We build and fit out control panels for workshop machines and heaters, and each one needs a hand-operated load switch on its front.
Please design a three-pole rotary cam switch, off-on, for front mounting on a panel.

1. Volume: 30,000 a year.
2. Duty: 63 A continuous per pole at 400 V, 50 Hz. It switches motors up to 15 kW (AC-3) and heaters up to full current. Insulation is rated 690 V, with 6 kV impulse.
3. Fuses of 63 A gG sit upstream. The closed switch must carry 1,400 A for one second.
4. Upright is off; clockwise is on, at least 45° away. The handle must not rest between the two. Turning to off must force open a lightly stuck contact.
5. Peak turning torque 0.5 to 1.5 Nm. The end stops must stand a 4 Nm twist on the handle.
6. Our panels are 1 to 5 mm thick. They are drilled with a 14 mm centre hole and two 5 mm holes 28 mm apart, one above and one below it. The switch is fastened from the front.
7. In front: at most 72 mm square and 40 mm deep. Behind the panel, terminals tightened: at most 70 mm across and 76 mm deep. Mass at most 320 g.
8. Screw terminals to IEC 60947-1 for copper wire, 2.5 to 16 mm² rigid and up to 10 mm² flexible. No loose terminal pieces may drop into the cabinet.
9. Air from −20 to +50 °C. IP40 from the front; the terminals may be open. No metal within reach of the operator's fingers, as the switch gets no earth wire.
10. Heat: at most 4 W per pole at 63 A.
11. The position legend can be changed from the front without loosening the switch. The terminals need room for markings.
12. Mechanical life: at least 3 million on-off cycles.

## Design

**Three poles in 76 mm**

The depth behind the panel decides the layout. A detent and its stops must sit near the front, and behind them come the poles, each with two terminals for 16 mm² wire. Such a terminal needs about 15 mm along the shaft, and a 3 mm insulating floor brings the pitch to 18.1 mm.

One pole per deck is the simplest stack, but three decks make it 86.5 mm deep, well over the limit. Three poles round one cam would be the shortest. With the contacts' inner faces 12.3 mm from the axis, neighbouring contacts cross 12.3 × tan 60° = 21.3 mm from each pole's centre. A straight terminal reaches 23.3 mm, so two phases would collide. Even 4 mm further out, at the 70 mm limit, their ends would lie only 4.9 mm apart. I put one pole above the cam and one below it. Two decks give four places; the lower one in the rear deck stays empty. The depth comes to 68.4 mm, measured to the ends of the tie rods.

Each pole breaks twice, with a bridge lifting off two fixed contacts. I want 6.7 mm through air for 6 kV. Two gaps of 3.6 mm give 7.2 mm, or 6.8 mm when the cam hub takes up its 0.2 mm radial play. A single break would need about 7 mm of lift and a flexible lead. In the 35° of handle travel that the cam ramp gets, it would need a ramp nearly twice as steep. The double break wins.

Springs close the bridges and the cam opens them. At off, the 11.3 mm cam rim holds each follower out. At on, a notch lets it in, and the bridge lands on the fixed tips with the follower still 0.7 mm clear of the notch floor. The whole spring force therefore rests on the tips until they have worn by 0.7 mm. Turning back, the ramp drives the follower solidly against the bridge and breaks a light weld.

**Current and contact force**

The bridge is 2 mm copper with an 11 mm waist: 22 mm², or 2.9 A/mm² at 63 A. The fixed contacts are 2 × 16.4 mm brass, which holds a thread better than soft copper. Together, bridge and fixed contacts add about 0.05 mΩ from terminal to terminal, or 0.2 W. The 4 W limit allows 4 / 63² = 1.0 mΩ, so tips and clamps decide the heat. The tips are crowned silver-nickel rivets, 5 mm across; contacts and bridges are silver-plated.

The contact spring has 1 mm wire, 11 mm outside diameter and 3.5 active coils, so its rate is 2.9 N/mm. Compressed 7.2 mm it gives 21 N with the pole closed, or 10.5 N a tip; open, it gives 31 N. I size for 1,600 A, a little above the request. I estimate 2 N of blow-off at each tip, and up to 0.36 V across the contact spot, close to silver's melting voltage of 0.37 V. A test must settle that.

The terminal screw is M5, in 3 mm of thread: the 2 mm plate plus a 1 mm drawn collar. It stands 0.7 mm off centre, which leaves 5.75 mm beside it for a 16 mm² wire and 4.35 mm on the other side for the smaller ones. The lock washer and wire clamp are captive on the screw's neck. The terminal leg slopes 20° inward, which sets the screw head deeper between the insulating fins.

**A handle meant to move on to the next position**

I choose a 60° throw. One spring-loaded roller would index the shaft, but would push it sideways with about 50 N. Two opposite rollers cancel that. Each spring gives 33 N in a hollow and 49 N after 2.8 mm of lift. Lifting both takes 2 × 41 N × 2.8 mm = 0.23 J, a mean of 0.53 Nm over the first 25°. Turning off also compresses the contact springs, so the star wheel's tooth falls gently on that side to even the torque. With friction I estimate peaks of 1.1 Nm on and 1.3 Nm off.

The stops are separate from the star wheel. A 4 Nm twist puts about 330 N on each corner of a 7 mm square, which I would rather give to steel than to nylon over a short length. A 2 mm steel plate with two arms meets lugs in the detent housing. Each arm pushes with about 167 N at 12 mm radius, or 21 MPa on the lug, and bends the lug's root, if only the 4 mm that the arm touches carry the load, with about 167 × 1.25 / (4 × 2.4² / 6) = 54 MPa. The steel shaft sees 4.81 × 4,000 / 7³ = 56 MPa.

**Keeping the shaft dead and the front plastic**

The shaft runs through to the handle, so it must stay isolated. The cam hubs sleeve it and almost meet inside the floor between the decks. Spigots sleeve the tie rods at the joints. Chamber walls lap into the next deck, and grooves in the fins lengthen the surface path.

The panel is clamped between the front frame and the detent cover by two 3.9 × 16 mm tapping screws. They enter blind bosses by 9.3 mm with the thickest panel. A snap-in clear window covers the screw heads and the loose legend plate. A set screw, reached through the handle's tail and sunk about 3 mm in it, fixes the handle. On a 5 mm panel the socket still takes 12.8 mm of shaft.

**Making and stacking it**

At 30,000 a year the plastic pieces justify injection moulds. The decks' pockets therefore open along the shaft, with 0.75° draft on the deep walls. Housings and decks are flame-retardant glass-filled PA6, the cams unfilled PA6, the followers glass-filled PBT and the detent slides acetal. Bridges, fixed contacts and stop plate are stamped, which suits 180,000 fixed contacts a year. The shaft is sawn from drawn square bar. Rollers, ring, rods, nuts and screws are bought, the terminal screws with washer and clamp already captive.

Assembly starts with the detent housing. The star wheel goes in with its greased slides, rollers and compressed springs, followed by cover, tie rods and shaft. From behind come the stop plate and the first wafer with its cam and two poles, then the second wafer with one pole. Retaining ring, marker strips and end cover follow, and the rear nuts clamp the stack and wedge the fixed contacts into tapered grooves. Wheel, cams and stop plate can be put on the square wrongly, so every switch is tested in both positions. On the panel come frame, screws, legend, window and handle.

**What holds and what does not**

- Volume: the processes suit 30,000 a year; not costed.
- Duty: 63 A continuous, 15 kW motor switching and heater switching at 63 A are to be tested. The contacts part at hand speed, which is simple, but the tests must include slow turning.
- Insulation: 690 V is met by calculation across an open pole; the paths between poles and to shaft and tie rods still have to be worked out. I want 10 mm over surfaces across an open pole; the 400 V supply needs 6.3. Straight over the deck floors a pole's fixed contacts are only 9.6 mm apart, so ribs beside the follower send the path round their ends, which makes it 8.7 + 2 × 1.0 = 10.7 mm. By way of the open bridge it is at least 2 × 5.2 = 10.4 mm. The ribs stay 0.2 mm clear of the bridge even with fully worn tips. The whole path is still to be measured on the first mouldings. The air gap at off is 6.8 mm with the hub's play taken up, only 0.1 mm over my aim, so moulding tolerances must be added in; 6 kV is to be tested.
- 1,400 A for one second: to be tested, with little margin against tip melting.
- Positions: 60° apart, met. Forced opening: met by the solid path from cam to bridge. No resting between: missed. I estimate a dead spot of about 3° near 21°, with the poles still open by 3.4 mm a gap. A sprung tooth always has a balance point at its crest, so the detent must be redesigned, within 1.5 Nm, until that spot is too narrow for a released handle to stay on; this has to be tested, also for wear.
- Torque: to be tested. The 4 Nm twist is met by calculation for the shaft, at 56 MPa against about 240 MPa shear yield. For the lugs it isn't shown: their root stress has to be checked for moist nylon at 50 °C. Lugs, handle socket and the body's grip on the panel are to be tested.
- Panel: met for 1 to 5 mm, fastened from the front; at 1 mm the screws enter 13.3 mm of their 15 mm holes.
- Size: met, 65 mm square and 34.5 mm deep in front (limits 72 and 40), 62 mm across and 68.4 mm deep behind (70 and 76). Mass: to be weighed; I estimate 280 to 300 g.
- Terminals: wire room met, 5.75 mm for the 5.3 mm gauge of 16 mm²; clamping to be tested. No loose pieces: missed in part. Washer and clamp stay on the screw, and the screw stays in its thread while a wire goes in, but undone completely it can drop out. Its end must be upset once it is in the fixed contact, and a test must show that the clamp still lifts over a 16 mm² wire.
- Front: the hub leaves at most 0.4 mm in its bore, under the 1 mm wire of IP40, so met by size. No metal in reach: met, with the set screw sunk 3 mm and at most 3.8 mm between the handle's tail and the window. Temperature range: to be tested.
- Heat: to be tested.
- Legend: met, with a hex key and a blade. Markings: met, two fields per deck on each side.
- Life: to be tested. I size the springs for 5 million cycles, but both work at about 0.98 of their fatigue limit. Tip wear lengthens the contact spring's stroke from 3.6 to 4.3 mm and takes it past that, so this spring must be redesigned for less stress.

The model that follows still has the old detent, terminal screws and contact springs. Please don't release the switch for production until all three are changed, as the first two miss something you asked for and the springs may break early, and until the checks and tests named above are passed.

design.py (build123d, millimetres) builds the pieces and their assembly, and ends with product, the parts list, where each made piece names the folder of its shop programs. Its other words: bodies: what moves as one, the first standing still; joins: how the copies of a body hold; joints: a tree, each at 0 in the pose drawn; holds_by: the pair that keeps a setting, or hand, or load; stops: copies that meet at the end of a range; couples: gears, screws, belts and cables; followers: pushed along until they touch; springs: their two ends; order: each copy with the way it comes from, and how far; show: about six seconds of the product at work; stands: false if it is held, hung or bolted down; mounted: what a wall, door or bench holds; comes_out: pulls right out; in_place: wound, tied or threaded where it sits; yearly: how many are made in a year; spec: the ratings, loads, sizes and flows of such a product; tools: tool points with their payload.

FILE: design.py
"""Rotary cam switch, 63 A, three poles, 0-1, for front mounting.

Housings and turning pieces are built with z along the shaft toward the operator and y up."""
from math import cos, radians, sin, tan

from build123d import *


DRAFT, WALL, END_PLAY = 0.75, 2, 0.15
THROW = 60

# The panel goes between frame and detent cover, and the handle is clamped that much further out; drawn without it
FRAME, FRAME_H, FRAME_R, FRAME_FLOOR, OPENING = 65, 8.5, 3, 1.7, 62
PANEL_HOLE, MOUNT_PITCH = 14, 28
MOUNT_SCREW_L, MOUNT_DEPTH = 16, 15
WINDOW, WINDOW_R, PANE_Z, PANE = 61.7, 2, 8.4, 1.4
LEGEND_W, LEGEND_H, LEGEND_T, PIP_Y, PIP_W, PIP_H = 60.4, 58.6, 0.5, -3.6, 3, 0.8
CATCH_PITCH, CATCH_W, CATCH_T, CATCH_Z, BARB, FRAME_RIB = 32, 6, 1.2, 3.2, 0.5, 26
SKIRT_D, SKIRT_Z, SKIRT_TOP, HANDLE_TOP = 35, 10.7, 14.6, 34.5
POINTER, GRIP_Z, SHOULDER, TAIL, TAIL_Z = 20.6, 12, 14, -32.4, 13.6
# The grip's sections: height, pointer, tail, and half widths at shoulder, axis and tail
GRIP = [(SKIRT_Z, 21.5, -32.7, 5.3, 7.9, 4.9), (HANDLE_TOP, 16.4, -30.2, 4, 6, 4)]
SET_Z, SET_NUT_Y, SOCKET_TOP, PAD_PITCH, PAD_H = 19, -8.8, 30, 11.2, 0.7

# Shaft and what it carries
SHAFT, SHAFT_R, SHAFT_FRONT = 7, 0.5, 28.5
SQUARE, SQUARE_R, JOURNAL, BORE, SLEEVE = 7.15, 0.4, 12.2, 12.6, 13.7
GROOVE_D, GROOVE_W, SHAFT_END = 6, 0.75, 1.5  # for DIN 6799 6

# Detent unit
HOUSING_D, DETENT_L, LID_H = 58.5, 23, 6
LABEL_W, LABEL_T, LABEL_Z, LABEL_FROM, LABEL_ARC = 11.5, 0.1, -18, -21, 222
INDEX_TURN, INDEX_W, INDEX_L = 171, 0.8, 4.6
DECK, DETENT_TURN = -18.5, -30  # the housing's floor; the slides lie between tie rods and mounting screws
STAR_BACK, STAR_ROOT, STAR_FLANK, STAR_H, ROLLER, ROLLER_HOLE = 7.8, 7.5, 46, 7.6, 4, 4.15
STAR_CREST, CREST_TURN, CREST_R, FLANK_OFF, FLANK_ON, FLANK_END = 11.2, 24, 1, 2.9, 3.8, 2.7
SLIDE, SLIDE_NOSE, SLIDE_WEB, SLIDE_SEAT, SLIDE_L = 12, 3, 2.6, 4.2, 12.2
CHANNEL, CHANNEL_FROM, DETENT_WALL, DETENT_LIFT = 12.15, 10, 26.4, 2.8
ARM_R, ARM_W, ARM_T = 15, 8, 2
STAR_GAP = STAR_H + 1.1
DETENT_Z = (DECK - LID_H) / 2
ROLLER_X = STAR_ROOT + ROLLER / 2 / sin(radians(STAR_FLANK))

# Contact block. A wafer has one pole above the cam and one below, each with a terminal to the left and to the right.
# For 690 V and 6 kV: 6.7 through air and 10 over surfaces, across an open pole, between poles and to shaft and tie rods.
BODY_L, WAFER_D, FLAT, PITCH, COVER_H = 68.4, 62, 29.4, 18.1, 5.7
LIP, FLOOR, FLUTE, FLUTE_FROM, FLUTE_TO, SLOT_FROM, SLOT_TO = 2, 3, 1, 14.3, 19, 26.3, 28.4
RECESS_X, RECESS_Y = 13.8, 6.1
STRIP_W, STRIP_BACK, STRIP_T = 7.6, 9, 1.7
CHAMBER_X, CHAMBER_R, LAP, CAM_ROOM, CAM_WALL, PHASE_WALL = 11.9, 28.4, 0.9, 11.6, 1.2, 2.6
RAIL_W, RAIL_H, NECK_Y, SPRING_WALL, SEAT, SEAT_TAPER, LEAD_IN = 2.2, 1.5, 13.8, 28.7, 0.8, 15, 0.4
TIE_PITCH, TIE_HOLE, TIE_BOSS, TIE_L, SPIGOT, SPIGOT_H, NUT_Z = 46, 4.3, 9.2, 68, 6.6, 4.5, -4.4  # M4
COVER_FLOOR = 2.4
CAM_R, CAM_FLAT, CAM_TURN, CAM_H, RAMP_FROM, RAMP_TO, RAMP_R = 11.3, 10.7, 40, 7.6, 19, 54, 9.5
FOLLOWER_W, FOLLOWER_END, LIFT, WEAR = 4, 28, 3.6, 0.7
CONTACT_Y, CONTACT_T, CONTACT_FROM, KNEE_X, SLOPE, LEG, COLLAR_H = 14.3, 2, 4.8, 11.5, 20, 11.8, 1
# IEC 60947-1 screw terminal, M5. The screw stands off centre: one side takes 16 mm2 (gauge 5.3), the other 10 mm2
TERMINAL_AT, TERMINAL_OFF, TERMINAL_L, TERMINAL_PITCH, NECK_D = 6.8, 0.7, 12, 0.8, 4.4
CLAMP_W, CLAMP_T, CLAMP_FLAT, CLAMP_HOLE, CLAMP_CORNER, WING, WING_R, WING_ANGLE = 8, 1.2, 7, 4.6, 1.2, 2, 2.3, 20
BRIDGE_L, BRIDGE_W, BRIDGE_END, BRIDGE_T, WAIST, NOTCH_W = 20.6, 13, 6.8, 2, 11, 4.3
TIP_D, TIP_H, TIP_X, CROWN, TIP_SHANK, UPSET_D, UPSET_H = 5, 0.9, 7.4, 0.2, 2.5, 3.4, 0.5
WASHER_T, WAVE_T, NUT_H, SET_SCREW_L = 0.8, 0.5, 3.2, 25
ROOM = PITCH - FLOOR - 2 * END_PLAY
LEAN = (PITCH - LIP - FLOOR) * tan(radians(DRAFT))
MID = -(LIP + (PITCH + FLOOR) / 2)
CAM_ROOT = CAM_R - LIFT - WEAR
CONTACT_W = ROOM + 2 * SEAT
BRIDGE_Y = CONTACT_Y + 2 * TIP_H + LIFT
KNEE = Pos(KNEE_X, CONTACT_Y) * Rot(0, 0, -SLOPE)  # x runs down the terminal's face
TERMINAL = KNEE * Pos(TERMINAL_AT, 0, TERMINAL_OFF) * Rot(-90, 0, 0)
WING_DROP = WING_R * (1 - cos(radians(WING_ANGLE))) + WING * sin(radians(WING_ANGLE))
TERMINAL_IN = TERMINAL_L - WAVE_T - CLAMP_T - WING_DROP
NECK_L = WAVE_T + CLAMP_T + 0.4
WAFER_Z = [-DETENT_L, -DETENT_L - PITCH]
COVER_Z = -DETENT_L - 2 * PITCH
GROOVE_Z = COVER_Z - LIP - FLOOR / 2 - GROOVE_W
SHAFT_REAR = GROOVE_Z - SHAFT_END

# Springs, for 5 million cycles
COILING = {"ends": "closed and ground", "grade": "EN 10270-1 DH, 2200 MPa"}
CONTACT_SPRING = {"wire": 1, "outer": 11, "active_coils": 3.5, "free_length": 17.8, "fitted_length": SPRING_WALL - BRIDGE_Y - BRIDGE_T}
DETENT_SPRING = {"wire": 1.1, "outer": 9.4, "active_coils": 4.75, "free_length": 18, "fitted_length": DETENT_WALL - ROLLER_X - SLIDE_SEAT}

UP = (Align.CENTER, Align.CENTER, Align.MIN)
DOWN = (Align.CENTER, Align.CENTER, Align.MAX)
CUT = Mode.SUBTRACT
OUT, UPRIGHT, FLIP = Rot(0, 90, 0), Rot(-90, 0, 0), Rot(0, 180, 0)


def level(z):
    return Plane.XY.offset(z)


def edges_at(builder, z):
    return builder.edges().filter_by_position(Axis.Z, z - 0.01, z + 0.01)


def pair(pitch):
    return GridLocations(0, pitch, 1, 2)


def ties(beyond=0):
    return GridLocations(TIE_PITCH + beyond, 0, 2, 1)


def polar(r, angle):
    return Vector(r, 0).rotate(Axis.Z, angle)


def four(x0, x1, y0, y1):
    """A rectangle in each quadrant."""
    with BuildSketch(mode=Mode.PRIVATE) as s:
        with GridLocations(x0 + x1, y0 + y1, 2, 2):
            Rectangle(x1 - x0, y1 - y0)
    return s.sketch


def mirrored(corners):
    return corners + [(-x, y, r) for x, y, r in corners[::-1]]


def turned(corners):
    return corners + [(-x, -y, r) for x, y, r in corners]


def blank(outline):
    """A face from its corners (x, y, radius)."""
    with BuildSketch(mode=Mode.PRIVATE) as s:
        Polygon(*[c[:2] for c in outline], align=None)
        for x, y, r in outline:
            if r:
                fillet(s.vertices().sort_by_distance((x, y, 0))[0], r)
    return s.sketch


def square_hole():
    """Takes the shaft; narrowest in the middle, so that the piece floats on it."""
    with BuildPart(mode=Mode.PRIVATE) as p:
        with BuildSketch():
            RectangleRounded(SQUARE, SQUARE, SQUARE_R)
        extrude(amount=10, both=True, taper=-DRAFT)
    return p.part


def tie_holes(z):
    """They widen both ways from the parting at z."""
    with BuildPart(mode=Mode.PRIVATE) as p:
        with Locations(level(z), -level(z)), ties():
            Cone(TIE_HOLE / 2, TIE_HOLE / 2 + PITCH * tan(radians(DRAFT)), PITCH, align=UP)
    return p.part


def spigots(plane, play=0):
    """They line the decks up before anything else meets, and sleeve the tie rods at each joint; with play, their sockets"""
    with BuildPart(mode=Mode.PRIVATE) as p:
        r, h = SPIGOT / 2 + play, SPIGOT_H + 2 * play
        with ties():
            Cone(r, r - h * tan(radians(DRAFT)), h, align=UP)
        chamfer(edges_at(p, h), LEAD_IN)
    return plane * p.part


def spring_ramps(plane, wall, turn):
    """They lead two opposite springs from a mouth on the plane down onto their walls"""
    with BuildPart(mode=Mode.PRIVATE) as p:
        with BuildSketch(Plane.XZ):
            Polygon((wall - 1, 0), (wall + 1, 0), (wall, 3), (wall - 1, 3), align=None)
            mirror(about=Plane.YZ)
        extrude(amount=3.5, both=True)
    return (plane * p.part).rotate(Axis.Z, turn)


# Front

def handle_side(reach=0):
    """The grip's underside from pointer to tail, as (y, z)."""
    return [(POINTER + 1 + reach, GRIP_Z), (-SKIRT_D / 2 - 1, GRIP_Z), (TAIL, TAIL_Z), (TAIL - 1 - reach, TAIL_Z)]


def key_way():
    """The way of set screw and key from the tail to the socket"""
    with BuildPart(mode=Mode.PRIVATE) as p:
        with BuildSketch(Plane.XZ.offset(SHAFT / 2 - 0.5)):
            with Locations((0, SET_Z)):
                Circle(2.1)
        extrude(amount=50, taper=-DRAFT)
    return p.part


def make_handle():
    with BuildPart() as p:
        for z, tip, tail, a, b, c in GRIP:
            with BuildSketch(level(z)) as s:
                Polygon((0, tip), (-a, SHOULDER), (-b, 0), (-c, tail), (c, tail), (b, 0), (a, SHOULDER), align=None)
                fillet(s.vertices().filter_by_position(Axis.Y, -1, 1), 50)
                fillet(s.vertices().filter_by_position(Axis.Y, SHOULDER - 1, SHOULDER + 1), 2)
                fillet(s.vertices().filter_by(lambda v: abs(v.Y) > 16), 0.8)
        loft()
        with BuildSketch(Plane.YZ):
            Polygon(*handle_side(), (TAIL - 1, HANDLE_TOP), (-29, HANDLE_TOP), (SHOULDER, 32.4), (POINTER + 1, 30), align=None)
        extrude(amount=SKIRT_D, both=True, mode=Mode.INTERSECT)
        fillet(p.edges().filter_by(lambda e: e.bounding_box().min.Z > SOCKET_TOP), 0.6)
        with BuildPart() as skirt:
            with BuildSketch(level(SKIRT_Z)):
                Circle(SKIRT_D / 2)
            extrude(amount=SKIRT_TOP - SKIRT_Z, taper=2)
            fillet(skirt.edges().sort_by(Axis.Z)[-1], 1)
        with Locations(level(SKIRT_Z)), GridLocations(PAD_PITCH, PAD_PITCH, 2, 2):  # pads keep the skirt off the window
            Cylinder(0.8, PAD_H, align=DOWN)
        with BuildSketch(level(SKIRT_Z)):  # socket, nut slot and coring
            Rectangle(SQUARE + 0.5, SQUARE + 0.5)
            with Locations((0, SET_NUT_Y + NUT_H / 2 + 0.12)):
                Rectangle(4, NUT_H + 0.5)
        extrude(amount=SOCKET_TOP - SKIRT_Z, taper=DRAFT, mode=CUT)
        with BuildSketch(level(SKIRT_Z)):
            with Locations((0, SET_NUT_Y + NUT_H / 2 + 0.12)):
                Rectangle(7.45, NUT_H + 0.5)
        extrude(amount=SET_Z + 3 - SKIRT_Z, taper=DRAFT, mode=CUT)
        with BuildSketch(level(SKIRT_Z)) as s:
            Polygon((-4.7, 5.5), (4.7, 5.5), (2.8, 14.8), (-2.8, 14.8), align=None)
            Polygon((4.7, -10.9), (-4.7, -10.9), (-3, -30), (3, -30), align=None)
            fillet(s.vertices(), 1.6)
        extrude(amount=SOCKET_TOP + 0.5 - SKIRT_Z, taper=3, mode=CUT)
        with BuildSketch(level(SKIRT_Z)):
            Circle(SKIRT_D / 2 - WALL)
            Rectangle(13, SKIRT_D, mode=CUT)
        extrude(amount=SKIRT_TOP - SKIRT_Z - WALL, mode=CUT)
        add(key_way(), mode=CUT)
    return p.part


def catch_slots():
    """Slots from behind, which leave the ledges that the window's barbs catch under"""
    with BuildPart(mode=Mode.PRIVATE) as p:
        with BuildSketch():
            with GridLocations(CATCH_PITCH, OPENING - 1.2, 2, 2):
                Rectangle(CATCH_W + 1.4, 2.4)
        extrude(amount=CATCH_Z + BARB - 0.1, taper=3)
    return p.part


def make_frame():
    with BuildPart() as p:
        with BuildSketch():
            RectangleRounded(FRAME, FRAME, FRAME_R)
        extrude(amount=FRAME_H, taper=DRAFT)
        fillet(p.edges().group_by(Axis.Z)[-1], 0.9)
        with BuildSketch(level(FRAME_H)):
            RectangleRounded(OPENING, OPENING, WINDOW_R)
        extrude(amount=FRAME_FLOOR - FRAME_H, taper=DRAFT, mode=CUT)
        fillet(edges_at(p, FRAME_FLOOR), 0.6)
        with BuildSketch(level(FRAME_FLOOR)):  # ribs and collar under the legend plate
            with PolarLocations(FRAME_RIB, 4):
                Rectangle(1.1, 44)
            Circle(PANEL_HOLE / 2 + 1.4)
        extrude(amount=PANE_Z - LEGEND_T - FRAME_FLOOR, taper=DRAFT)
        with BuildSketch():
            Circle(PANEL_HOLE / 2)
            with pair(MOUNT_PITCH):
                Circle(2.15)
        extrude(amount=FRAME_H, taper=-DRAFT, mode=CUT)
        add(catch_slots(), mode=CUT)
        with Locations((0, -OPENING / 2, FRAME_H)):  # notch for the blade that lifts the window
            Box(4, 4, 1.5, align=DOWN, mode=CUT)
    return p.part


def legend_outline():
    """With a pip on its left edge."""
    x, y = LEGEND_W / 2, LEGEND_H / 2
    return [(x, y, 1.5), (-x, y, 1.5), (-x, PIP_Y + PIP_W / 2, 1), (-x - PIP_H, PIP_Y, 1.5), (-x, PIP_Y - PIP_W / 2, 1), (-x, -y, 1.5), (x, -y, 1.5)]


def make_legend_plate():
    with BuildPart() as p:
        extrude(blank(legend_outline()), amount=LEGEND_T)
        Hole(PANEL_HOLE / 2)
    return p.part


def window_hull():
    with BuildPart(mode=Mode.PRIVATE) as p:
        with BuildSketch(level(CATCH_Z)):
            RectangleRounded(WINDOW, WINDOW, WINDOW_R)
        extrude(amount=PANE_Z + PANE - CATCH_Z, taper=2.5)
    return p.part


def make_window():
    edge, tip = WINDOW / 2, FRAME_FLOOR + 0.3
    with BuildPart() as p:
        add(window_hull())
        fillet(p.edges().group_by(Axis.Z)[-1], 0.7)
        with BuildSketch(level(CATCH_Z)):  # leaves the pane and four legs
            Rectangle(FRAME, FRAME)
            add(four((CATCH_PITCH - CATCH_W) / 2, (CATCH_PITCH + CATCH_W) / 2, edge - CATCH_T, FRAME), mode=CUT)
        extrude(amount=PANE_Z - CATCH_Z, taper=2, mode=CUT)
        with BuildSketch(*[Plane.YZ.offset(s * CATCH_PITCH / 2) for s in (1, -1)]):  # barbs, sloped both ways so that it can be prised off
            Polygon((edge - CATCH_T, tip), (edge - 0.1, tip), (edge + BARB, CATCH_Z), (edge - 0.1, CATCH_Z + BARB), (edge - CATCH_T, CATCH_Z), align=None)
            mirror(about=Plane.YZ)
        extrude(amount=CATCH_W / 2, both=True)
        Hole(PANEL_HOLE / 2)
    return p.part


# Drive and detent

def make_shaft():
    r = SHAFT / 2
    with BuildPart() as p:
        with BuildSketch(level(SHAFT_REAR)):
            RectangleRounded(SHAFT, SHAFT, SHAFT_R)
        extrude(amount=SHAFT_FRONT - SHAFT_REAR)
        with BuildSketch(Plane.XZ):  # turned ends and the clip's groove
            Polygon((0, SHAFT_REAR), (r, SHAFT_REAR), (SHAFT, SHAFT_REAR + r), (SHAFT, SHAFT_FRONT - r), (r, SHAFT_FRONT), (0, SHAFT_FRONT), align=None)
            with Locations((GROOVE_D / 2, GROOVE_Z)):
                Rectangle(SHAFT, GROOVE_W, align=Align.MIN, mode=CUT)
        revolve(mode=Mode.INTERSECT)
    return p.part


def make_detent_cover():
    """Bears on the panel; takes the mounting screws and the nuts of the tie rods."""
    with BuildPart() as p:
        for k in range(3):  # three bands
            with Locations((0, 0, -LID_H + k * LID_H / 3)):
                Cylinder(HOUSING_D / 2 - 0.15 * k, LID_H / 3, align=UP)
        with BuildSketch(level(-LID_H)):  # coring between rim, bosses and the ribs over the slides
            Circle(HOUSING_D / 2 - WALL)
            Circle(BORE / 2 + WALL, mode=CUT)
            with ties(2):
                Rectangle(12, 11, mode=CUT)
            with Locations(Rot(0, 0, DETENT_TURN)), GridLocations(0, 4.6, 1, 3):
                Rectangle(HOUSING_D, 1.5, mode=CUT)
            Rectangle(2, HOUSING_D, mode=CUT)
        extrude(amount=LID_H - WALL, taper=DRAFT, mode=CUT)
        with BuildSketch(level(-WALL)):  # blind bosses keep the mounting screws and their chips out of the detent
            with pair(MOUNT_PITCH):
                Circle(4)
        extrude(amount=WALL - MOUNT_DEPTH - 1.2, taper=DRAFT)
        with BuildSketch():
            with pair(MOUNT_PITCH):
                Circle(1.65)
        extrude(amount=-MOUNT_DEPTH, taper=0.5, mode=CUT)
        add(spigots(-level(-LID_H)))
        with BuildSketch():  # nut traps
            with ties():
                RegularPolygon(3.65, 6, major_radius=False)
        extrude(amount=NUT_Z, taper=DRAFT, mode=CUT)
        with ties():
            Hole(TIE_HOLE / 2)
        Hole(BORE / 2)
    return p.part


def make_detent_housing():
    back = DECK - WALL
    with BuildPart() as p:
        with BuildSketch(level(back)) as outline:
            Circle(HOUSING_D / 2)
        extrude(amount=-back - LID_H, taper=DRAFT)
        extrude(outline.sketch, amount=-back - DETENT_L)
        with BuildSketch(mode=Mode.PRIVATE) as inside:
            Circle(HOUSING_D / 2 - WALL)
            with ties(TIE_BOSS):
                SlotCenterToCenter(TIE_BOSS, TIE_BOSS, mode=CUT)
        with BuildSketch(level(-LID_H)):  # wheel chamber
            add(inside.sketch)
        extrude(amount=DECK + LID_H, taper=DRAFT, mode=CUT)
        with BuildSketch(level(DECK).rotated((0, 0, DETENT_TURN))):  # channels that guide the slides on both sides of their rollers
            add(four(CHANNEL_FROM, 30, CHANNEL / 2, CHANNEL / 2 + WALL))
            add(four(DETENT_WALL - 0.05, 30, 0, CHANNEL / 2))
            with PolarLocations(TIE_PITCH / 2 + 3, 2, -DETENT_TURN - 11):  # gussets to the tie bosses
                Rectangle(5, 2.4)
            Circle(HOUSING_D / 2 - 1, mode=Mode.INTERSECT)
        extrude(amount=-DECK - LID_H, taper=0.5)
        add(spring_ramps(-level(-LID_H), DETENT_WALL, DETENT_TURN), mode=CUT)
        with BuildSketch(level(-DETENT_L)):  # room for the stop plate, with a lug at each arm's two ends of travel
            add(inside.sketch)
            for s in (1, -1):
                with PolarLocations(20, 2, s * THROW / 2), Locations((0, s * (ARM_W + 2.4) / 2)):
                    Rectangle(20, 2.4, mode=CUT)
        extrude(amount=back + DETENT_L, mode=CUT)
        add([spigots(-level(-LID_H), 0.1), spigots(level(-DETENT_L), 0.1), tie_holes(back), index_groove()], mode=CUT)
        Hole(BORE / 2, depth=2 * DETENT_L)
    return p.part


def index_groove():
    """In the housing's rear edge, above the left marker strip."""
    with BuildPart(mode=Mode.PRIVATE) as p:
        with BuildSketch(level(INDEX_L - DETENT_L)):
            with PolarLocations(HOUSING_D / 2, 1, INDEX_TURN):
                Rectangle(INDEX_W, INDEX_W)
        extrude(amount=-INDEX_L, taper=-3)
    return p.part


def make_rating_label():
    """The film follows the housing's draft; drawn as a cylinder"""
    with BuildPart() as p:
        with BuildSketch(Plane.XZ):
            with Locations((HOUSING_D / 2, 0)):
                Rectangle(LABEL_T, LABEL_W, align=Align.MIN)
        revolve(revolution_arc=LABEL_ARC)
    return p.part


def make_star_wheel():
    """Two hollows for each roller. The tooth between them falls gently where the cams lift the bridges, to even the torque"""
    off, on = polar(STAR_ROOT, 0), polar(STAR_ROOT, THROW)
    track = [(off + polar(FLANK_END, -STAR_FLANK), 0.5), (off, 1), (off + polar(FLANK_OFF, STAR_FLANK), 5), (polar(STAR_CREST, CREST_TURN), CREST_R),
             (on + polar(FLANK_ON, THROW - STAR_FLANK), 3), (on, 1), (on + polar(FLANK_END, THROW + STAR_FLANK), 0.5), (polar(STAR_BACK, 90 + THROW / 2), 5)]
    with BuildPart() as p:
        with BuildSketch(level(-STAR_H / 2)):
            add(blank(turned([(v.X, v.Y, r) for v, r in track])), rotation=DETENT_TURN)
        extrude(amount=STAR_H)
        with BuildSketch(level(-STAR_H / 2)):  # coring
            with PolarLocations(SLEEVE / 2, 2):
                Circle(2.1)
        extrude(amount=STAR_H, taper=-DRAFT, mode=CUT)
        with BuildSketch():
            Circle(SLEEVE / 2 + 0.05)
        extrude(amount=SLIDE / 2, both=True, taper=DRAFT)
        Cylinder(JOURNAL / 2, SLIDE + 2 * (WALL + END_PLAY))
        add(square_hole(), mode=CUT)
    return p.part


def make_detent_slide():
    """A cup for the spring, and two cheeks that hold the roller astride the star wheel"""
    with BuildPart() as p:
        with BuildSketch(Plane.YZ.offset(-SLIDE_NOSE)):
            RectangleRounded(SLIDE, SLIDE, 0.5)
        extrude(amount=SLIDE_L + SLIDE_NOSE, taper=0.5)
        with BuildSketch(Plane.YZ.offset(SLIDE_L)):
            Circle(DETENT_SPRING["outer"] / 2 + 0.3)
        extrude(amount=SLIDE_SEAT - SLIDE_L, taper=DRAFT, mode=CUT)
        with BuildSketch(Plane.YZ.offset(SLIDE_WEB)):
            Rectangle(2 * SLIDE, STAR_GAP)
        extrude(amount=-SLIDE, taper=-DRAFT, mode=CUT)
        Cylinder(ROLLER_HOLE / 2, 2 * SLIDE, mode=CUT)
    return p.part


def stop_outline():
    return turned(mirrored([(ARM_R, ARM_W / 2, 1), (8.5, ARM_W / 2, 1.5), (4, 8, 3)]))


def make_stop_plate():
    """Its arms meet the housing's lugs at 0 and at 1, and lie on the first wafer's cam wall all the way"""
    with BuildPart() as p:
        with BuildSketch():
            add(blank(stop_outline()))
            RectangleRounded(SQUARE, SQUARE, SQUARE_R, rotation=-THROW / 2, mode=CUT)
        extrude(amount=ARM_T)
    return p.part


# Contact block

def quartered(shape):
    """A sketch and its mirror images in the other three quadrants."""
    with BuildSketch(mode=Mode.PRIVATE) as s:
        add(shape)
        mirror(about=Plane.YZ)
        mirror(about=Plane.XZ)
    return s.sketch


def contact_section(play=0):
    """A fixed contact seen along the shaft: a level tongue and a sloping terminal leg."""
    t = CONTACT_T
    corners = [((t + play) * tan(radians(SLOPE / 2)), -t - play, t - play), (LEG + play, -t - play, 0), (LEG + play, play, 0), (-play * tan(radians(SLOPE / 2)), play, 2 * t + play)]
    leg = [((KNEE * Pos(x, y)).position, r) for x, y, r in corners]
    return blank([(CONTACT_FROM - play, CONTACT_Y + play, 0), (CONTACT_FROM - play, CONTACT_Y - t - play, 0), *[(v.X, v.Y, r) for v, r in leg]])


def chambers(wider=0):
    with BuildSketch(mode=Mode.PRIVATE) as s:
        add(four(0, CHAMBER_X + wider, CONTACT_Y - CONTACT_T, WAFER_D))
        Circle(CHAMBER_R + wider, mode=Mode.INTERSECT)
    return s.sketch


def wafer_pockets(wider=0):
    """Terminal recesses, a chamber for each pole and the cam's own room: the same on both sides of the floor."""
    slot = FOLLOWER_W + 2 * (END_PLAY + 0.2)
    with BuildSketch(mode=Mode.PRIVATE) as terminal:
        with Locations((RECESS_X, RECESS_Y)):
            Rectangle(FLAT, FLAT, align=Align.MIN)
        with Locations(KNEE):  # the ledge under the terminal, hollow for the screw's end
            Rectangle(LEG, TERMINAL_L, align=(Align.MIN, Align.MAX), mode=CUT)
            Rectangle(2 * (LEG - 1.2), TERMINAL_L, align=(Align.CENTER, Align.MAX))
            with Locations((0, -CONTACT_T / 2)):
                Rectangle(2 * LEG + 1, CONTACT_T + 2 * (LEAN + 0.1))
    with BuildSketch(mode=Mode.PRIVATE) as s:
        add([quartered(terminal.sketch), chambers(wider)])
        Rectangle(CONTACT_SPRING["outer"] + 0.7, 2 * (SPRING_WALL + LEAN))  # spring seats
        # walls between the poles and round the cam; each follower plugs its neck
        Rectangle(WAFER_D, PHASE_WALL, mode=CUT)
        Circle(CAM_ROOM + CAM_WALL, mode=CUT)
        Rectangle(slot + 2 * CAM_WALL, 2 * NECK_Y, mode=CUT)
        Rectangle(slot, 2 * BRIDGE_Y)
        Circle(CAM_ROOM)
    return s.sketch


def deck(length, groove_back):
    """What wafer and end cover share: outline, side grooves, front lips, flutes, seats and spigots."""
    with BuildPart(mode=Mode.PRIVATE) as p:
        with BuildSketch(level(-LIP - FLUTE)) as outline:
            Circle(WAFER_D / 2)
            Rectangle(2 * FLAT, WAFER_D, mode=Mode.INTERSECT)
            with PolarLocations(FLAT, 2):
                a, b = STRIP_W / 2 + 0.1, groove_back / 2 + 0.1
                Polygon((0, -a), (0, a), (-STRIP_T - 0.05, b), (-STRIP_T - 0.05, -b), align=None, mode=CUT)
        extrude(amount=LIP + FLUTE)
        extrude(outline.sketch, amount=LIP + FLUTE - length, taper=DRAFT)
        extrude(wafer_pockets(LAP + END_PLAY), amount=LIP, dir=(0, 0, -1), mode=CUT)
        add([flutes(-LIP), seats(level(-LIP))], mode=CUT)
        add([rails(-LIP), spigots(level(0))])
        add(tie_holes(-LIP - FLUTE), mode=CUT)
    return p.part


def flutes(z):
    """Upright grooves in the face of the fins at z: a rounded one above the terminal, and a square one further out."""
    with BuildPart(mode=Mode.PRIVATE) as p:
        with BuildSketch(Plane.XZ.offset(-RECESS_Y - 0.3)):
            with BuildLine():
                x = FLUTE_FROM
                Polyline((x + 2, z - FLUTE), (x, z - FLUTE), (x, z + FLUTE), (x + 2, z + FLUTE))
                for s in (1, -1):
                    TangentArc((x + 2, z + s * FLUTE), (FLUTE_TO, z), tangent=(1, 0))
            make_face()
            Polygon((SLOT_FROM - FLUTE / 2, z), (SLOT_FROM, z - FLUTE), (SLOT_TO, z - FLUTE), (SLOT_TO, z + FLUTE), (SLOT_FROM, z + FLUTE), align=None)
        extrude(amount=WAFER_D / 2, dir=(0, 1, 0))
        with Locations(KNEE * Pos(0, 1.3, z)):
            Box(LEG, LEG, FLOOR, align=(Align.MIN, Align.MAX, Align.CENTER), mode=CUT)
        mirror(about=Plane.XZ)
        mirror(about=Plane.YZ)
    return p.part


def seats(floor):
    """Tapered grooves in a floor. The tie rods wedge both edges of each fixed contact into them, from tongue to terminal"""
    with BuildPart(mode=Mode.PRIVATE) as p:
        for z, play in ((-SEAT, -0.06), (0, SEAT * tan(radians(SEAT_TAPER)) - 0.06)):
            with BuildSketch(floor.offset(z)):
                add(contact_section(play))
        loft(ruled=True)
        mirror(about=Plane.XZ)
        mirror(about=Plane.YZ)
    return p.part


def rails(z):
    """They guide each follower below and above its bridge, and lengthen the way over the floor from line to load"""
    with BuildPart(mode=Mode.PRIVATE) as p:
        with BuildSketch(level(z)):
            side = FOLLOWER_W / 2 + END_PLAY
            add(four(side, side + RAIL_W, CAM_ROOT + 1.5, CONTACT_Y + TIP_H))
            add(four(side, side + RAIL_W, BRIDGE_Y + BRIDGE_T + 0.7, SPRING_WALL + 0.5))
        extrude(amount=RAIL_H, taper=DRAFT)
    return p.part


def make_wafer():
    with BuildPart() as p:
        add(deck(PITCH, STRIP_BACK))
        with BuildSketch(level(-PITCH)):
            add(wafer_pockets())
        extrude(amount=PITCH - LIP - FLOOR, taper=DRAFT, mode=CUT)
        with BuildSketch(level(-PITCH)):  # the chamber walls lap inside the next deck's lips
            add(chambers(LAP))
            add(wafer_pockets(), mode=CUT)
            Rectangle(CONTACT_SPRING["outer"] + 2, WAFER_D, mode=CUT)
        extrude(amount=END_PLAY - LIP, taper=2)
        add([flutes(-LIP - FLOOR), seats(-level(-LIP - FLOOR)), spigots(level(-PITCH), 0.1), spring_ramps(level(-PITCH), SPRING_WALL, 90)], mode=CUT)
        add(rails(-LIP - FLOOR - RAIL_H))
        Hole(BORE / 2)
    return p.part


def make_end_cover():
    depth = COVER_Z - SHAFT_REAR + 0.3
    with BuildPart() as p:
        add(deck(COVER_H, STRIP_W))
        with BuildSketch(level(-COVER_H)):  # coring
            Circle(WAFER_D / 2 - WALL)
            with ties(12):
                SlotCenterToCenter(12, 12, mode=CUT)
            Rectangle(2 * (FLAT - 2 * WALL), WAFER_D, mode=Mode.INTERSECT)
            with ties(12):  # seats of the tie rods' washers
                SlotCenterToCenter(12, 9.4)
        extrude(amount=COVER_H - LIP - COVER_FLOOR, mode=CUT)
        with BuildSketch(level(-LIP - WALL)):  # blind bearing
            Circle(BORE / 2 + WALL)
        extrude(amount=LIP - depth, taper=1)
        Hole(BORE / 2, depth=depth)
    return p.part


def make_cam():
    """Its rim holds the poles open at 0, its notches let them close at 1; the hub insulates the shaft"""
    middle, top, foot = 90 + THROW - CAM_TURN, THROW - RAMP_FROM, THROW - RAMP_TO
    with BuildSketch(mode=Mode.PRIVATE) as notch:
        with BuildLine():
            for s in (1, -1):  # curved ramps keep the pressure angle near 30 degrees
                RadiusArc(polar(CAM_R, s * top), polar(CAM_ROOT, s * foot), s * RAMP_R)
            Line(polar(CAM_ROOT, foot), polar(CAM_ROOT, -foot))
            Polyline(polar(CAM_R, top), (3 * CAM_R, 0), polar(CAM_R, -top))
        make_face()
    with BuildPart() as p:
        with BuildSketch() as s:
            Circle(CAM_R)
            with PolarLocations(0, 2, middle):
                add(notch.sketch, mode=CUT)
            fillet([s.vertices().sort_by_distance(polar(CAM_R, middle + turn + side))[0] for turn in (0, 180) for side in (top, -top)], 1)
            Rectangle(2 * CAM_FLAT, 3 * CAM_R, mode=Mode.INTERSECT)
        extrude(amount=CAM_H / 2, both=True)
        with BuildSketch(level(WALL / 2)):  # coring
            with PolarLocations(0, 2, -25):
                SlotArc(Edge.make_circle(8, start_angle=0, end_angle=90), 2.6)
        coring = extrude(amount=CAM_H / 2, mode=CUT)
        mirror(coring, about=Plane.XY, mode=CUT)
        with BuildSketch():
            Circle(SLEEVE / 2 + 0.05)
        extrude(amount=ROOM / 2 - 0.1, both=True, taper=DRAFT)
        Cylinder(JOURNAL / 2, PITCH - 0.1)
        ends = p.edges().group_by(Axis.Z)
        chamfer(ends[0] + ends[-1], LEAD_IN)
        add(square_hole(), rotation=(0, 0, -CAM_TURN), mode=CUT)
    return p.part


def make_follower():
    """Lifts its bridge off the fixed contacts, and clears the cam when the pole is closed"""
    with BuildPart() as p:
        with BuildSketch():
            with Locations((0, CAM_R + FOLLOWER_W / 2)):
                Circle(FOLLOWER_W / 2)
                Rectangle(FOLLOWER_W, FOLLOWER_END - CAM_R - FOLLOWER_W / 2, align=(Align.CENTER, Align.MIN))
        extrude(amount=ROOM / 2, both=True)
        chamfer(p.edges().filter_by(Axis.Z, reverse=True), LEAD_IN)
        with Locations((0, BRIDGE_Y)):  # the fork takes bridge and spring
            Box(ROOM, ROOM, WAIST + 0.4, align=(Align.CENTER, Align.MIN, Align.CENTER), mode=CUT)
    return p.part


def bridge_outline():
    a, n, w = BRIDGE_W / 2, NOTCH_W / 2, WAIST / 2
    return turned(mirrored([(BRIDGE_L / 2, BRIDGE_END / 2, 1.5), (n + 2, a, 1), (n, a, 0.3), (n, w, 0.3)]))


def make_contact_bridge():
    """Double break; 22 mm2 of copper at the waist, whose notches key it to the follower. The spring sits between the tips' upset ends"""
    with BuildPart() as p:
        extrude(blank(bridge_outline()), amount=BRIDGE_T)
        with GridLocations(2 * TIP_X, 0, 2, 1):
            Hole(TIP_SHANK / 2)
    return p.part


def make_fixed_contact():
    """The tongue carries the tip; the leg is the terminal, and slopes so that it stays deep between the fins"""
    with BuildPart() as p:
        extrude(contact_section(), amount=CONTACT_W / 2, both=True)
        with Locations(TERMINAL):
            Cylinder((5 + CONTACT_T) / 2, CONTACT_T + COLLAR_H, align=DOWN)
            Hole(2.5)  # M5
        with Locations(Pos(TIP_X, CONTACT_Y) * UPRIGHT):
            Hole(TIP_SHANK / 2)
    return p.part


def make_contact_tip(riveted=True):
    """A crowned contact rivet"""
    with BuildPart() as p:
        with BuildSketch(Plane.XZ):
            with BuildLine():
                Polyline((0, TIP_H), (0, 0), (TIP_D / 2, 0), (TIP_D / 2, TIP_H - CROWN))
                TangentArc((0, TIP_H), (TIP_D / 2, TIP_H - CROWN), tangent=(1, 0))
            make_face()
        revolve()
        Cylinder(TIP_SHANK / 2, CONTACT_T, align=DOWN)
        with Locations((0, 0, -CONTACT_T)):
            d = UPSET_D if riveted else TIP_SHANK
            Cylinder(d / 2, UPSET_H * (UPSET_D / d) ** 2, align=DOWN)
    return p.part


def make_marker_strip():
    """Its face is at x = 0. The dovetail slides into the wafers, and the end cover shuts it in."""
    with BuildPart() as p:
        with BuildSketch():
            Polygon((0, -STRIP_W / 2), (0, STRIP_W / 2), (-STRIP_T, STRIP_BACK / 2), (-STRIP_T, -STRIP_BACK / 2), align=None)
        extrude(amount=0.6 - 2 * PITCH)
        Box(STRIP_T, STRIP_W, 2 * PITCH + COVER_H, align=(Align.MAX, Align.CENTER, Align.MAX))
        with BuildSketch(Plane.YZ):  # two framed fields a wafer
            with Locations((0, MID), (0, MID - PITCH)):
                Rectangle(5.4, 11)
                with pair(5.2):
                    Rectangle(3.8, 4.2, mode=CUT)
        extrude(amount=-0.4, mode=CUT)
    return p.part


def make_spring(wire, outer, fitted_length, **_):
    """The room that the coil takes as fitted"""
    with BuildPart() as p:
        Cylinder(outer / 2, fitted_length, align=UP)
        Hole(outer / 2 - wire)
    return p.part


# Standard parts

def make_screw(d, length, head_d=0, head_h=0, key=0):
    with BuildPart() as p:
        Cylinder(d / 2, length, align=DOWN)
        chamfer(p.edges().sort_by(Axis.Z)[0], 0.12 * d)
        if head_d:
            Cylinder(head_d / 2, head_h, align=UP)
            fillet(p.edges().sort_by(Axis.Z)[-1], head_h / 2)
            with Locations(level(head_h)), PolarLocations(0, 2, angular_range=180):
                Box(d, d / 5, 0.4 * d, align=DOWN, mode=CUT)
        if key:
            with BuildSketch():
                RegularPolygon(key / 2, 6, major_radius=False)
            extrude(amount=-0.4 * d, mode=CUT)
    return p.part


def make_terminal_screw():
    """A sems screw: its thread is rolled after lock washer and clamp are put on, so they stay on its neck and lift with it"""
    with BuildPart() as p:
        add(make_screw(5, TERMINAL_L, 9, 3.3))
        with BuildSketch():
            Circle(3)
            Circle(NECK_D / 2, mode=CUT)
        extrude(amount=-NECK_L, mode=CUT)
    return p.part


def make_wire_clamp():
    """Its wings gather the wire toward the screw, and its ends are flared to let the wire in"""
    with BuildPart() as p:
        with BuildSketch(Plane.YZ):
            with BuildLine():
                flat = Line((0, CLAMP_T / 2), (CLAMP_FLAT / 2, CLAMP_T / 2))
                bend = JernArc(flat @ 1, flat % 1, WING_R + CLAMP_T / 2, -WING_ANGLE)
                PolarLine(bend @ 1, WING, -WING_ANGLE)
            trace(line_width=CLAMP_T)
        extrude(amount=CLAMP_W / 2, both=True)
        mirror(about=Plane.XZ)
        with BuildSketch() as s:
            Rectangle(CLAMP_W, p.part.bounding_box().size.Y)
            chamfer(s.vertices(), CLAMP_CORNER)
        extrude(amount=CLAMP_W, both=True, mode=Mode.INTERSECT)
        with BuildSketch(Plane.XZ):
            Polygon((CLAMP_W / 2 - 2, -1), (CLAMP_W / 2, -1), (CLAMP_W / 2, CLAMP_T / 2), align=None)
            mirror(about=Plane.YZ)
        extrude(amount=CLAMP_W, both=True, mode=CUT)
        Hole(CLAMP_HOLE / 2)
    return p.part


def make_nut():
    with BuildPart() as p:
        with BuildSketch():
            RegularPolygon(3.5, 6, major_radius=False)
            Circle(2, mode=CUT)
        extrude(amount=NUT_H)
    return p.part


def make_washer(bore, outside, thickness, mouth=0):
    """Wave washers are drawn pressed flat, and the E-clip as a plain C"""
    with BuildPart() as p:
        with BuildSketch():
            Circle(outside / 2)
            Circle(bore / 2, mode=CUT)
            if mouth:
                Rectangle(outside, mouth, align=(Align.MIN, Align.CENTER), mode=CUT)
        extrude(amount=thickness)
    return p.part


def make_roller():
    with BuildPart() as p:
        Cylinder(ROLLER / 2, SLIDE, align=UP)
        chamfer(p.edges().filter_by(GeomType.CIRCLE), 0.4)
    return p.part


# Places

PANEL = Location((0, 0, FRAME / 2), (90, 0, 0))


def at(z, turn=0):
    return PANEL * Pos(0, 0, z) * Rot(0, 0, turn)

POLES = [at(WAFER_Z[0] + MID), at(WAFER_Z[0] + MID, 180), at(WAFER_Z[1] + MID)]  # the fourth place stays empty, and opens downward
CONTACTS = [pole * side for pole in POLES for side in (Pos(), FLIP)]
TIPS = [place * Pos(TIP_X, CONTACT_Y) * UPRIGHT for place in CONTACTS]
CLAMPS = [place * TERMINAL * Pos(0, 0, WING_DROP) for place in CONTACTS]
DETENTS = [at(DETENT_Z, DETENT_TURN + turn) * Pos(ROLLER_X, 0) for turn in (0, 180)]
CONTACT_SEATS = [pole * Pos(0, BRIDGE_Y + BRIDGE_T) * UPRIGHT for pole in POLES]
DETENT_SEATS = [place * Pos(SLIDE_SEAT, 0) * OUT for place in DETENTS]
TIES = [at(0, turn) * Pos(TIE_PITCH / 2, 0) for turn in (0, 180)]
TIE_SEATS = [place * Pos(0, 0, COVER_Z - LIP - COVER_FLOOR) * FLIP for place in TIES]

if __name__ == "__main__":
    wafer, cam, strip, follower, bridge = make_wafer(), make_cam(), make_marker_strip(), make_follower(), make_contact_bridge()
    contact, tip, clamp, slide, nut = make_fixed_contact(), make_contact_tip(), make_wire_clamp(), make_detent_slide(), make_nut()
    assembly = Compound(children=[
        PANEL * make_detent_housing(),  # Detent housing-1
        PANEL * make_detent_cover(),  # Detent cover-1
        PANEL * make_frame(),  # Frame-1
        at(PANE_Z - LEGEND_T) * make_legend_plate(),  # Legend plate-1
        PANEL * make_window(),  # Window-1
        PANEL * make_handle(),  # Handle-1
        PANEL * make_shaft(),  # Shaft-1
        at(LABEL_Z, LABEL_FROM) * make_rating_label(),  # Rating label-1
        at(DETENT_Z) * make_star_wheel(),  # Star wheel-1
        at(DECK - WALL - ARM_T - 0.25, THROW / 2) * make_stop_plate(),  # Stop plate-1
        *[place * slide for place in DETENTS],  # Detent slide
        *[place * Pos(0, 0, -SLIDE / 2) * make_roller() for place in DETENTS],  # Roller
        *[place * make_spring(**DETENT_SPRING) for place in DETENT_SEATS],  # Detent spring
        *[at(z) * wafer for z in WAFER_Z],  # Wafer
        *[at(z + MID, CAM_TURN) * cam for z in WAFER_Z],  # Cam
        at(COVER_Z) * make_end_cover(),  # End cover-1
        *[at(-DETENT_L, turn) * Pos(FLAT, 0) * strip for turn in (0, 180)],  # Marker strip
        *[pole * follower for pole in POLES],  # Follower
        *[pole * Pos(0, BRIDGE_Y) * UPRIGHT * bridge for pole in POLES],  # Contact bridge
        *[place * make_spring(**CONTACT_SPRING) for place in CONTACT_SEATS],  # Contact spring
        *[place * contact for place in CONTACTS],  # Fixed contact
        *[place * tip for place in TIPS],  # Contact tip
        *[place * Pos(0, 0, BRIDGE_Y - CONTACT_Y) * FLIP * tip for place in TIPS],  # Contact tip
        *[place * clamp for place in CLAMPS],  # Wire clamp
        *[place * Pos(0, 0, CLAMP_T) * make_washer(CLAMP_HOLE, 8.6, WAVE_T) for place in CLAMPS],  # Terminal washer
        *[place * Pos(0, 0, CLAMP_T + WAVE_T) * make_terminal_screw() for place in CLAMPS],  # Terminal screw
        *[place * make_washer(4.3, 9, WASHER_T) for place in TIE_SEATS],  # Washer
        *[place * Pos(0, 0, WASHER_T) * make_washer(4.3, 9, WAVE_T) for place in TIE_SEATS],  # Spring washer
        *[place * Pos(0, 0, TIE_L - BODY_L) * make_screw(4, TIE_L) for place in TIES],  # Tie rod
        *[place * Pos(0, 0, NUT_Z) * nut for place in TIES],  # Nut
        at(SET_Z, -90) * Pos(-SET_NUT_Y - NUT_H, 0) * OUT * nut,  # Nut-3
        *[place * Pos(0, 0, WASHER_T + WAVE_T) * nut for place in TIE_SEATS],  # Nut
        at(SET_Z, -90) * Pos(SHAFT / 2 + SET_SCREW_L, 0) * OUT * make_screw(4, SET_SCREW_L, key=2),  # Set screw, thread lock-1
        *[at(FRAME_FLOOR, turn) * Pos(0, MOUNT_PITCH / 2) * make_screw(3.9, MOUNT_SCREW_L, 7.4, 3.2) for turn in (0, 180)],  # Mounting screw
        at(GROOVE_Z, 90) * make_washer(GROOVE_D, 12, 0.7, mouth=5.3),  # Retaining ring-1
    ])

# Product

FRONT, REAR = [0, -1, 0], [0, 1, 0]


def way(place, sign=1):
    return [round(sign * v, 6) for v in place.z_axis.direction]


def put(copies, side=None, travel=100):
    return {"put": copies, "from": side, "travel": travel} if side else {"put": copies}


def both(name):
    return [f"{name}-1", f"{name}-2"]


def coil(copy, body, seat, spring):
    return {"copy": copy, "from": [body, seat.position], "to": ["body", (seat * Pos(0, 0, spring["fitted_length"])).position]}


def pole_steps(n):
    """Builds the two terminals and the moving contact of a pole, and drops them into the wafer."""
    out, back, ends = way(CONTACT_SEATS[n - 1]), way(CONTACT_SEATS[n - 1], -1), (2 * n - 1, 2 * n)
    return [
        *[{"group": f"terminal {k}", "steps": [put([f"Fixed contact-{k}"]), put([f"Contact tip-{k}"], out, 20),
                                               put([f"{name}-{k}" for name in ("Terminal screw", "Terminal washer", "Wire clamp")], way(CLAMPS[k - 1]), 20)]} for k in ends],
        {"group": f"moving contact {n}", "steps": [put([f"Contact bridge-{n}"]), put([f"Contact tip-{k + 6}" for k in ends], back, 20), put([f"Follower-{n}"], back, 20), put([f"Contact spring-{n}"], out, 20)]},
        *[put([f"@terminal {k}"], REAR) for k in ends],
        put([f"@moving contact {n}"], REAR),
    ]


def made(name, material, finish, **more):
    return {name: {"folder": name.lower().replace(" ", "_"), "material": material, "finish": finish, **more}}


BLACK, GREY, NATURAL = "#26262b plastic", "#dcdcdc plastic", "#ece8dc plastic"
SEMS = {"bought": "sems terminal screw M5x12 with captive lock washer and wire clamp", "material": "steel", "finish": "zinc steel"}
product = {
    "name": "Rotary cam switch 63 A, three poles, 0-1",
    "yearly": 30000,
    "pieces": {
        **made("Handle", "PA6-GF30", BLACK),
        **made("Frame", "PC-ABS V0", BLACK),
        **made("Legend plate", "PC", "#fffaf5 plastic"),
        **made("Window", "PC", "clear"),
        **made("Shaft", "free-cutting steel 11SMnPb30", "zinc steel"),
        **made("Detent cover", "PA6-GF30 V0", BLACK),
        **made("Detent housing", "PA6-GF30 V0", BLACK),
        **made("Rating label", "polyester film", "white plastic"),
        **made("Star wheel", "PA6-GF30", NATURAL),
        **made("Detent slide", "acetal (POM)", NATURAL),
        **made("Detent spring", "spring steel", "blackened steel"),
        **made("Stop plate", "steel C45", "zinc steel"),
        **made("Wafer", "PA6-GF30 V0", GREY),
        **made("End cover", "PA6-GF30 V0", GREY),
        **made("Marker strip", "PA6 V0", BLACK),
        **made("Cam", "PA6 V0", NATURAL),
        **made("Follower", "PBT-GF30 V0", NATURAL),
        **made("Contact bridge", "copper ETP", "silver"),
        **made("Contact spring", "spring steel", "blackened steel"),
        **made("Fixed contact", "brass C260", "silver"),
        **made("Contact tip", "silver contact AgNi", "silver", set=True),
        "Roller": {"bought": "ISO2338 4x12"},
        "Terminal screw": {**SEMS, "threads": [{"male": True, "d": 5, "pitch": TERMINAL_PITCH, "from": [0, 0, -NECK_L], "to": [0, 0, -TERMINAL_L]}]},
        "Terminal washer": SEMS,
        "Wire clamp": SEMS,
        "Tie rod": {"bought": "ROD M4x68", "finish": "zinc steel"},
        "Washer": {"bought": "ISO7089 M4"},
        "Spring washer": {"bought": "DIN137 M4", "finish": "zinc steel"},
        "Nut": {"bought": "ISO4032 M4"},
        "Set screw, thread lock": {"bought": "ISO4026 M4x25"},
        "Mounting screw": {"bought": "TAPPING 3.9x16"},
        "Retaining ring": {"bought": "DIN6799 6"},
    },
    "bodies": {
        "body": ["Detent housing-1"],
        # Wheel, stop plate and cams float on the square shaft, with about 1.5 degrees of play each way
        "rotor": ["Shaft-1", "Handle-1", "Nut-3", "Set screw, thread lock-1", "Star wheel-1", "Stop plate-1", *both("Cam"), "Retaining ring-1"],
        # The rollers turn in their slides. Rollers, wheel, slide channels and the cams' tracks and journals are greased
        **{f"detent {n}": [f"Detent slide-{n}", f"Roller-{n}"] for n in (1, 2)},
        # A bridge rocks in its follower's fork to seat on both tips; the follower then lies slack
        **{f"pole {n}": [f"Follower-{n}", f"Contact bridge-{n}", f"Contact tip-{2 * n + 5}", f"Contact tip-{2 * n + 6}"] for n in (1, 2, 3)},
        **{f"screw {k}": [f"Terminal screw-{k}"] for k in range(1, 7)},
        **{f"clamp {k}": [f"Wire clamp-{k}", f"Terminal washer-{k}"] for k in range(1, 7)},
    },
    "joins": [  # the label is self-adhesive; the tips are riveted
        ["Window-1", "Frame-1", "snap"],
        ["Rating label-1", "Detent housing-1", "glue"],
        *[[f"Contact tip-{k}", f"Fixed contact-{k}", "stake"] for k in range(1, 7)],
        *[[f"Contact tip-{k + 6}", f"Contact bridge-{(k + 1) // 2}", "stake"] for k in range(1, 7)],
    ],
    "joints": [
        {"name": "switch", "type": "hinge", "on": "body", "moves": "rotor", "at": PANEL.position, "axis": REAR, "range": [0, THROW], "holds_by": ["Roller-1", "Star wheel-1"]},
        *[{"name": f"detent {n}", "type": "slide", "on": "body", "moves": f"detent {n}", "at": seat.position, "axis": way(seat), "range": [0, DETENT_LIFT]} for n, seat in enumerate(DETENT_SEATS, 1)],
        *[{"name": f"pole {n}", "type": "slide", "on": "body", "moves": f"pole {n}", "at": seat.position, "axis": way(seat), "range": [-LIFT, 0]} for n, seat in enumerate(CONTACT_SEATS, 1)],
        *[{"name": f"screw {k}", "type": "screw", "on": "body", "moves": f"screw {k}", "at": seat.position, "axis": way(seat), "range": [0, 360 * TERMINAL_IN / TERMINAL_PITCH],
           "pitch": TERMINAL_PITCH, "comes_out": True} for k, seat in enumerate(CLAMPS, 1)],
        *[{"name": f"clamp {k}", "type": "slide", "on": "body", "moves": f"clamp {k}", "at": seat.position, "axis": way(seat), "range": [0, TERMINAL_IN],
           "comes_out": True} for k, seat in enumerate(CLAMPS, 1)],
    ],
    # A clamp rides on its screw's neck; the fin beside it keeps it from turning
    "couples": [{"follows": f"clamp {k}", "drive": f"screw {k}", "ratio": TERMINAL_PITCH / 360, "between": [f"Wire clamp-{k}", f"Terminal screw-{k}"]} for k in range(1, 7)],
    "stops": [
        *[{"joint": "switch", "at": end, "between": ["Stop plate-1", "Detent housing-1"]} for end in (0, THROW)],
        *[{"joint": f"pole {n}", "at": -LIFT, "between": [f"Contact tip-{2 * n + 6}", f"Contact tip-{2 * n}"]} for n in (1, 2, 3)],
        *[{"joint": f"clamp {k}", "at": 0, "between": [f"Wire clamp-{k}", f"Fixed contact-{k}"]} for k in range(1, 7)],
    ],
    "followers": [
        *[{"joint": f"detent {n}", "between": [f"Roller-{n}", "Star wheel-1"], "toward": -1} for n in (1, 2)],
        *[{"joint": f"pole {n}", "between": [f"Follower-{n}", f"Cam-{(n + 1) // 2}"], "toward": -1} for n in (1, 2, 3)],
    ],
    "springs": [
        *[coil(f"Detent spring-{n}", f"detent {n}", seat, DETENT_SPRING) for n, seat in enumerate(DETENT_SEATS, 1)],
        *[coil(f"Contact spring-{n}", f"pole {n}", seat, CONTACT_SPRING) for n, seat in enumerate(CONTACT_SEATS, 1)],
    ],
    "order": [  # a fixture holds each spring compressed while its group goes in
        put(["Detent housing-1"]),
        *[{"group": f"detent {n}", "steps": [put([f"Detent slide-{n}"]), put([f"Roller-{n}"], FRONT, 20), put([f"Detent spring-{n}"], way(seat), 20)]} for n, seat in enumerate(DETENT_SEATS, 1)],
        {"group": "indexing", "steps": [put(["Star wheel-1"]), *[put([f"@detent {n}"], way(seat), 20) for n, seat in enumerate(DETENT_SEATS, 1)]]},
        *[{"group": f"tie {n}", "steps": [put([f"Tie rod-{n}"]), put([f"Nut-{n}"], FRONT, 20)]} for n in (1, 2)],
        put(["@indexing"], FRONT), put(["Detent cover-1"], FRONT), put(["@tie 1"], FRONT), put(["@tie 2"], FRONT), put(["Shaft-1"], FRONT), put(["Stop plate-1"], REAR),
        put(["Wafer-1"], REAR), put(["Cam-1"], REAR), *pole_steps(1), *pole_steps(2),
        put(["Wafer-2"], REAR), put(["Cam-2"], REAR), *pole_steps(3),
        put(["Retaining ring-1"], [0, 0, -1], 45), put(both("Marker strip"), REAR), put(["End cover-1"], REAR),
        put(both("Washer"), REAR), put(both("Spring washer"), REAR), put(["Nut-4", "Nut-5"], REAR),
        {"put": ["Rating label-1"], "in_place": "wound"},  # rolled on over part of the round
        put(["Frame-1"], FRONT), put(both("Mounting screw"), FRONT), put(["Legend plate-1"], FRONT), put(["Window-1"], FRONT),
        {"group": "handle", "steps": [put(["Handle-1"]), put(["Nut-3"], REAR, 20), put(["Set screw, thread lock-1"], [0, 0, -1], 35)]},
        put(["@handle"], FRONT),
    ],
    "show": [{"move": {"switch": angle}, "seconds": 1.5} for angle in (THROW, 0, THROW, 0)],
    "stands": False,
    "mounted": ["Frame-1"],  # the panel is clamped between frame and detent cover
    "spec": {
        "size": [FRAME, HANDLE_TOP + BODY_L, FRAME], "grams": 282,
        # 690 V is the insulation voltage; 1.6 kA is borne for 1 s, not broken (a 63 A gG fuse upstream does that);
        "volts": 690, "amps": 63, "hz": 50, "ka": 1.6, "bil_kv": 6, "watts_lost": 10.2, "cooling": "AN", "celsius": [-25, 55],
        "ip": 40,  # before the panel; the terminals behind it are IP00
        "mates": [["Detent cover-1", "holes 28"], ["Frame-1", "holes 28"], ["Fixed contact-1", "M5"]],
        # Handle, window and legend plate come off first, then both mounting screws
        "swap": {"pull": REAR, "grip": "Wafer-2", "release": "Mounting screw-1", "live": False, "tools": True},
        "work": [{"drive": "switch", "by": "hand", "out": "pole 1", "travel": LIFT}],
        "loads": [{"joint": "switch", "newton_metres": 4}],  # a hand's full twist against the stops; switching takes about 1.1 on and 1.3 off
    },
}
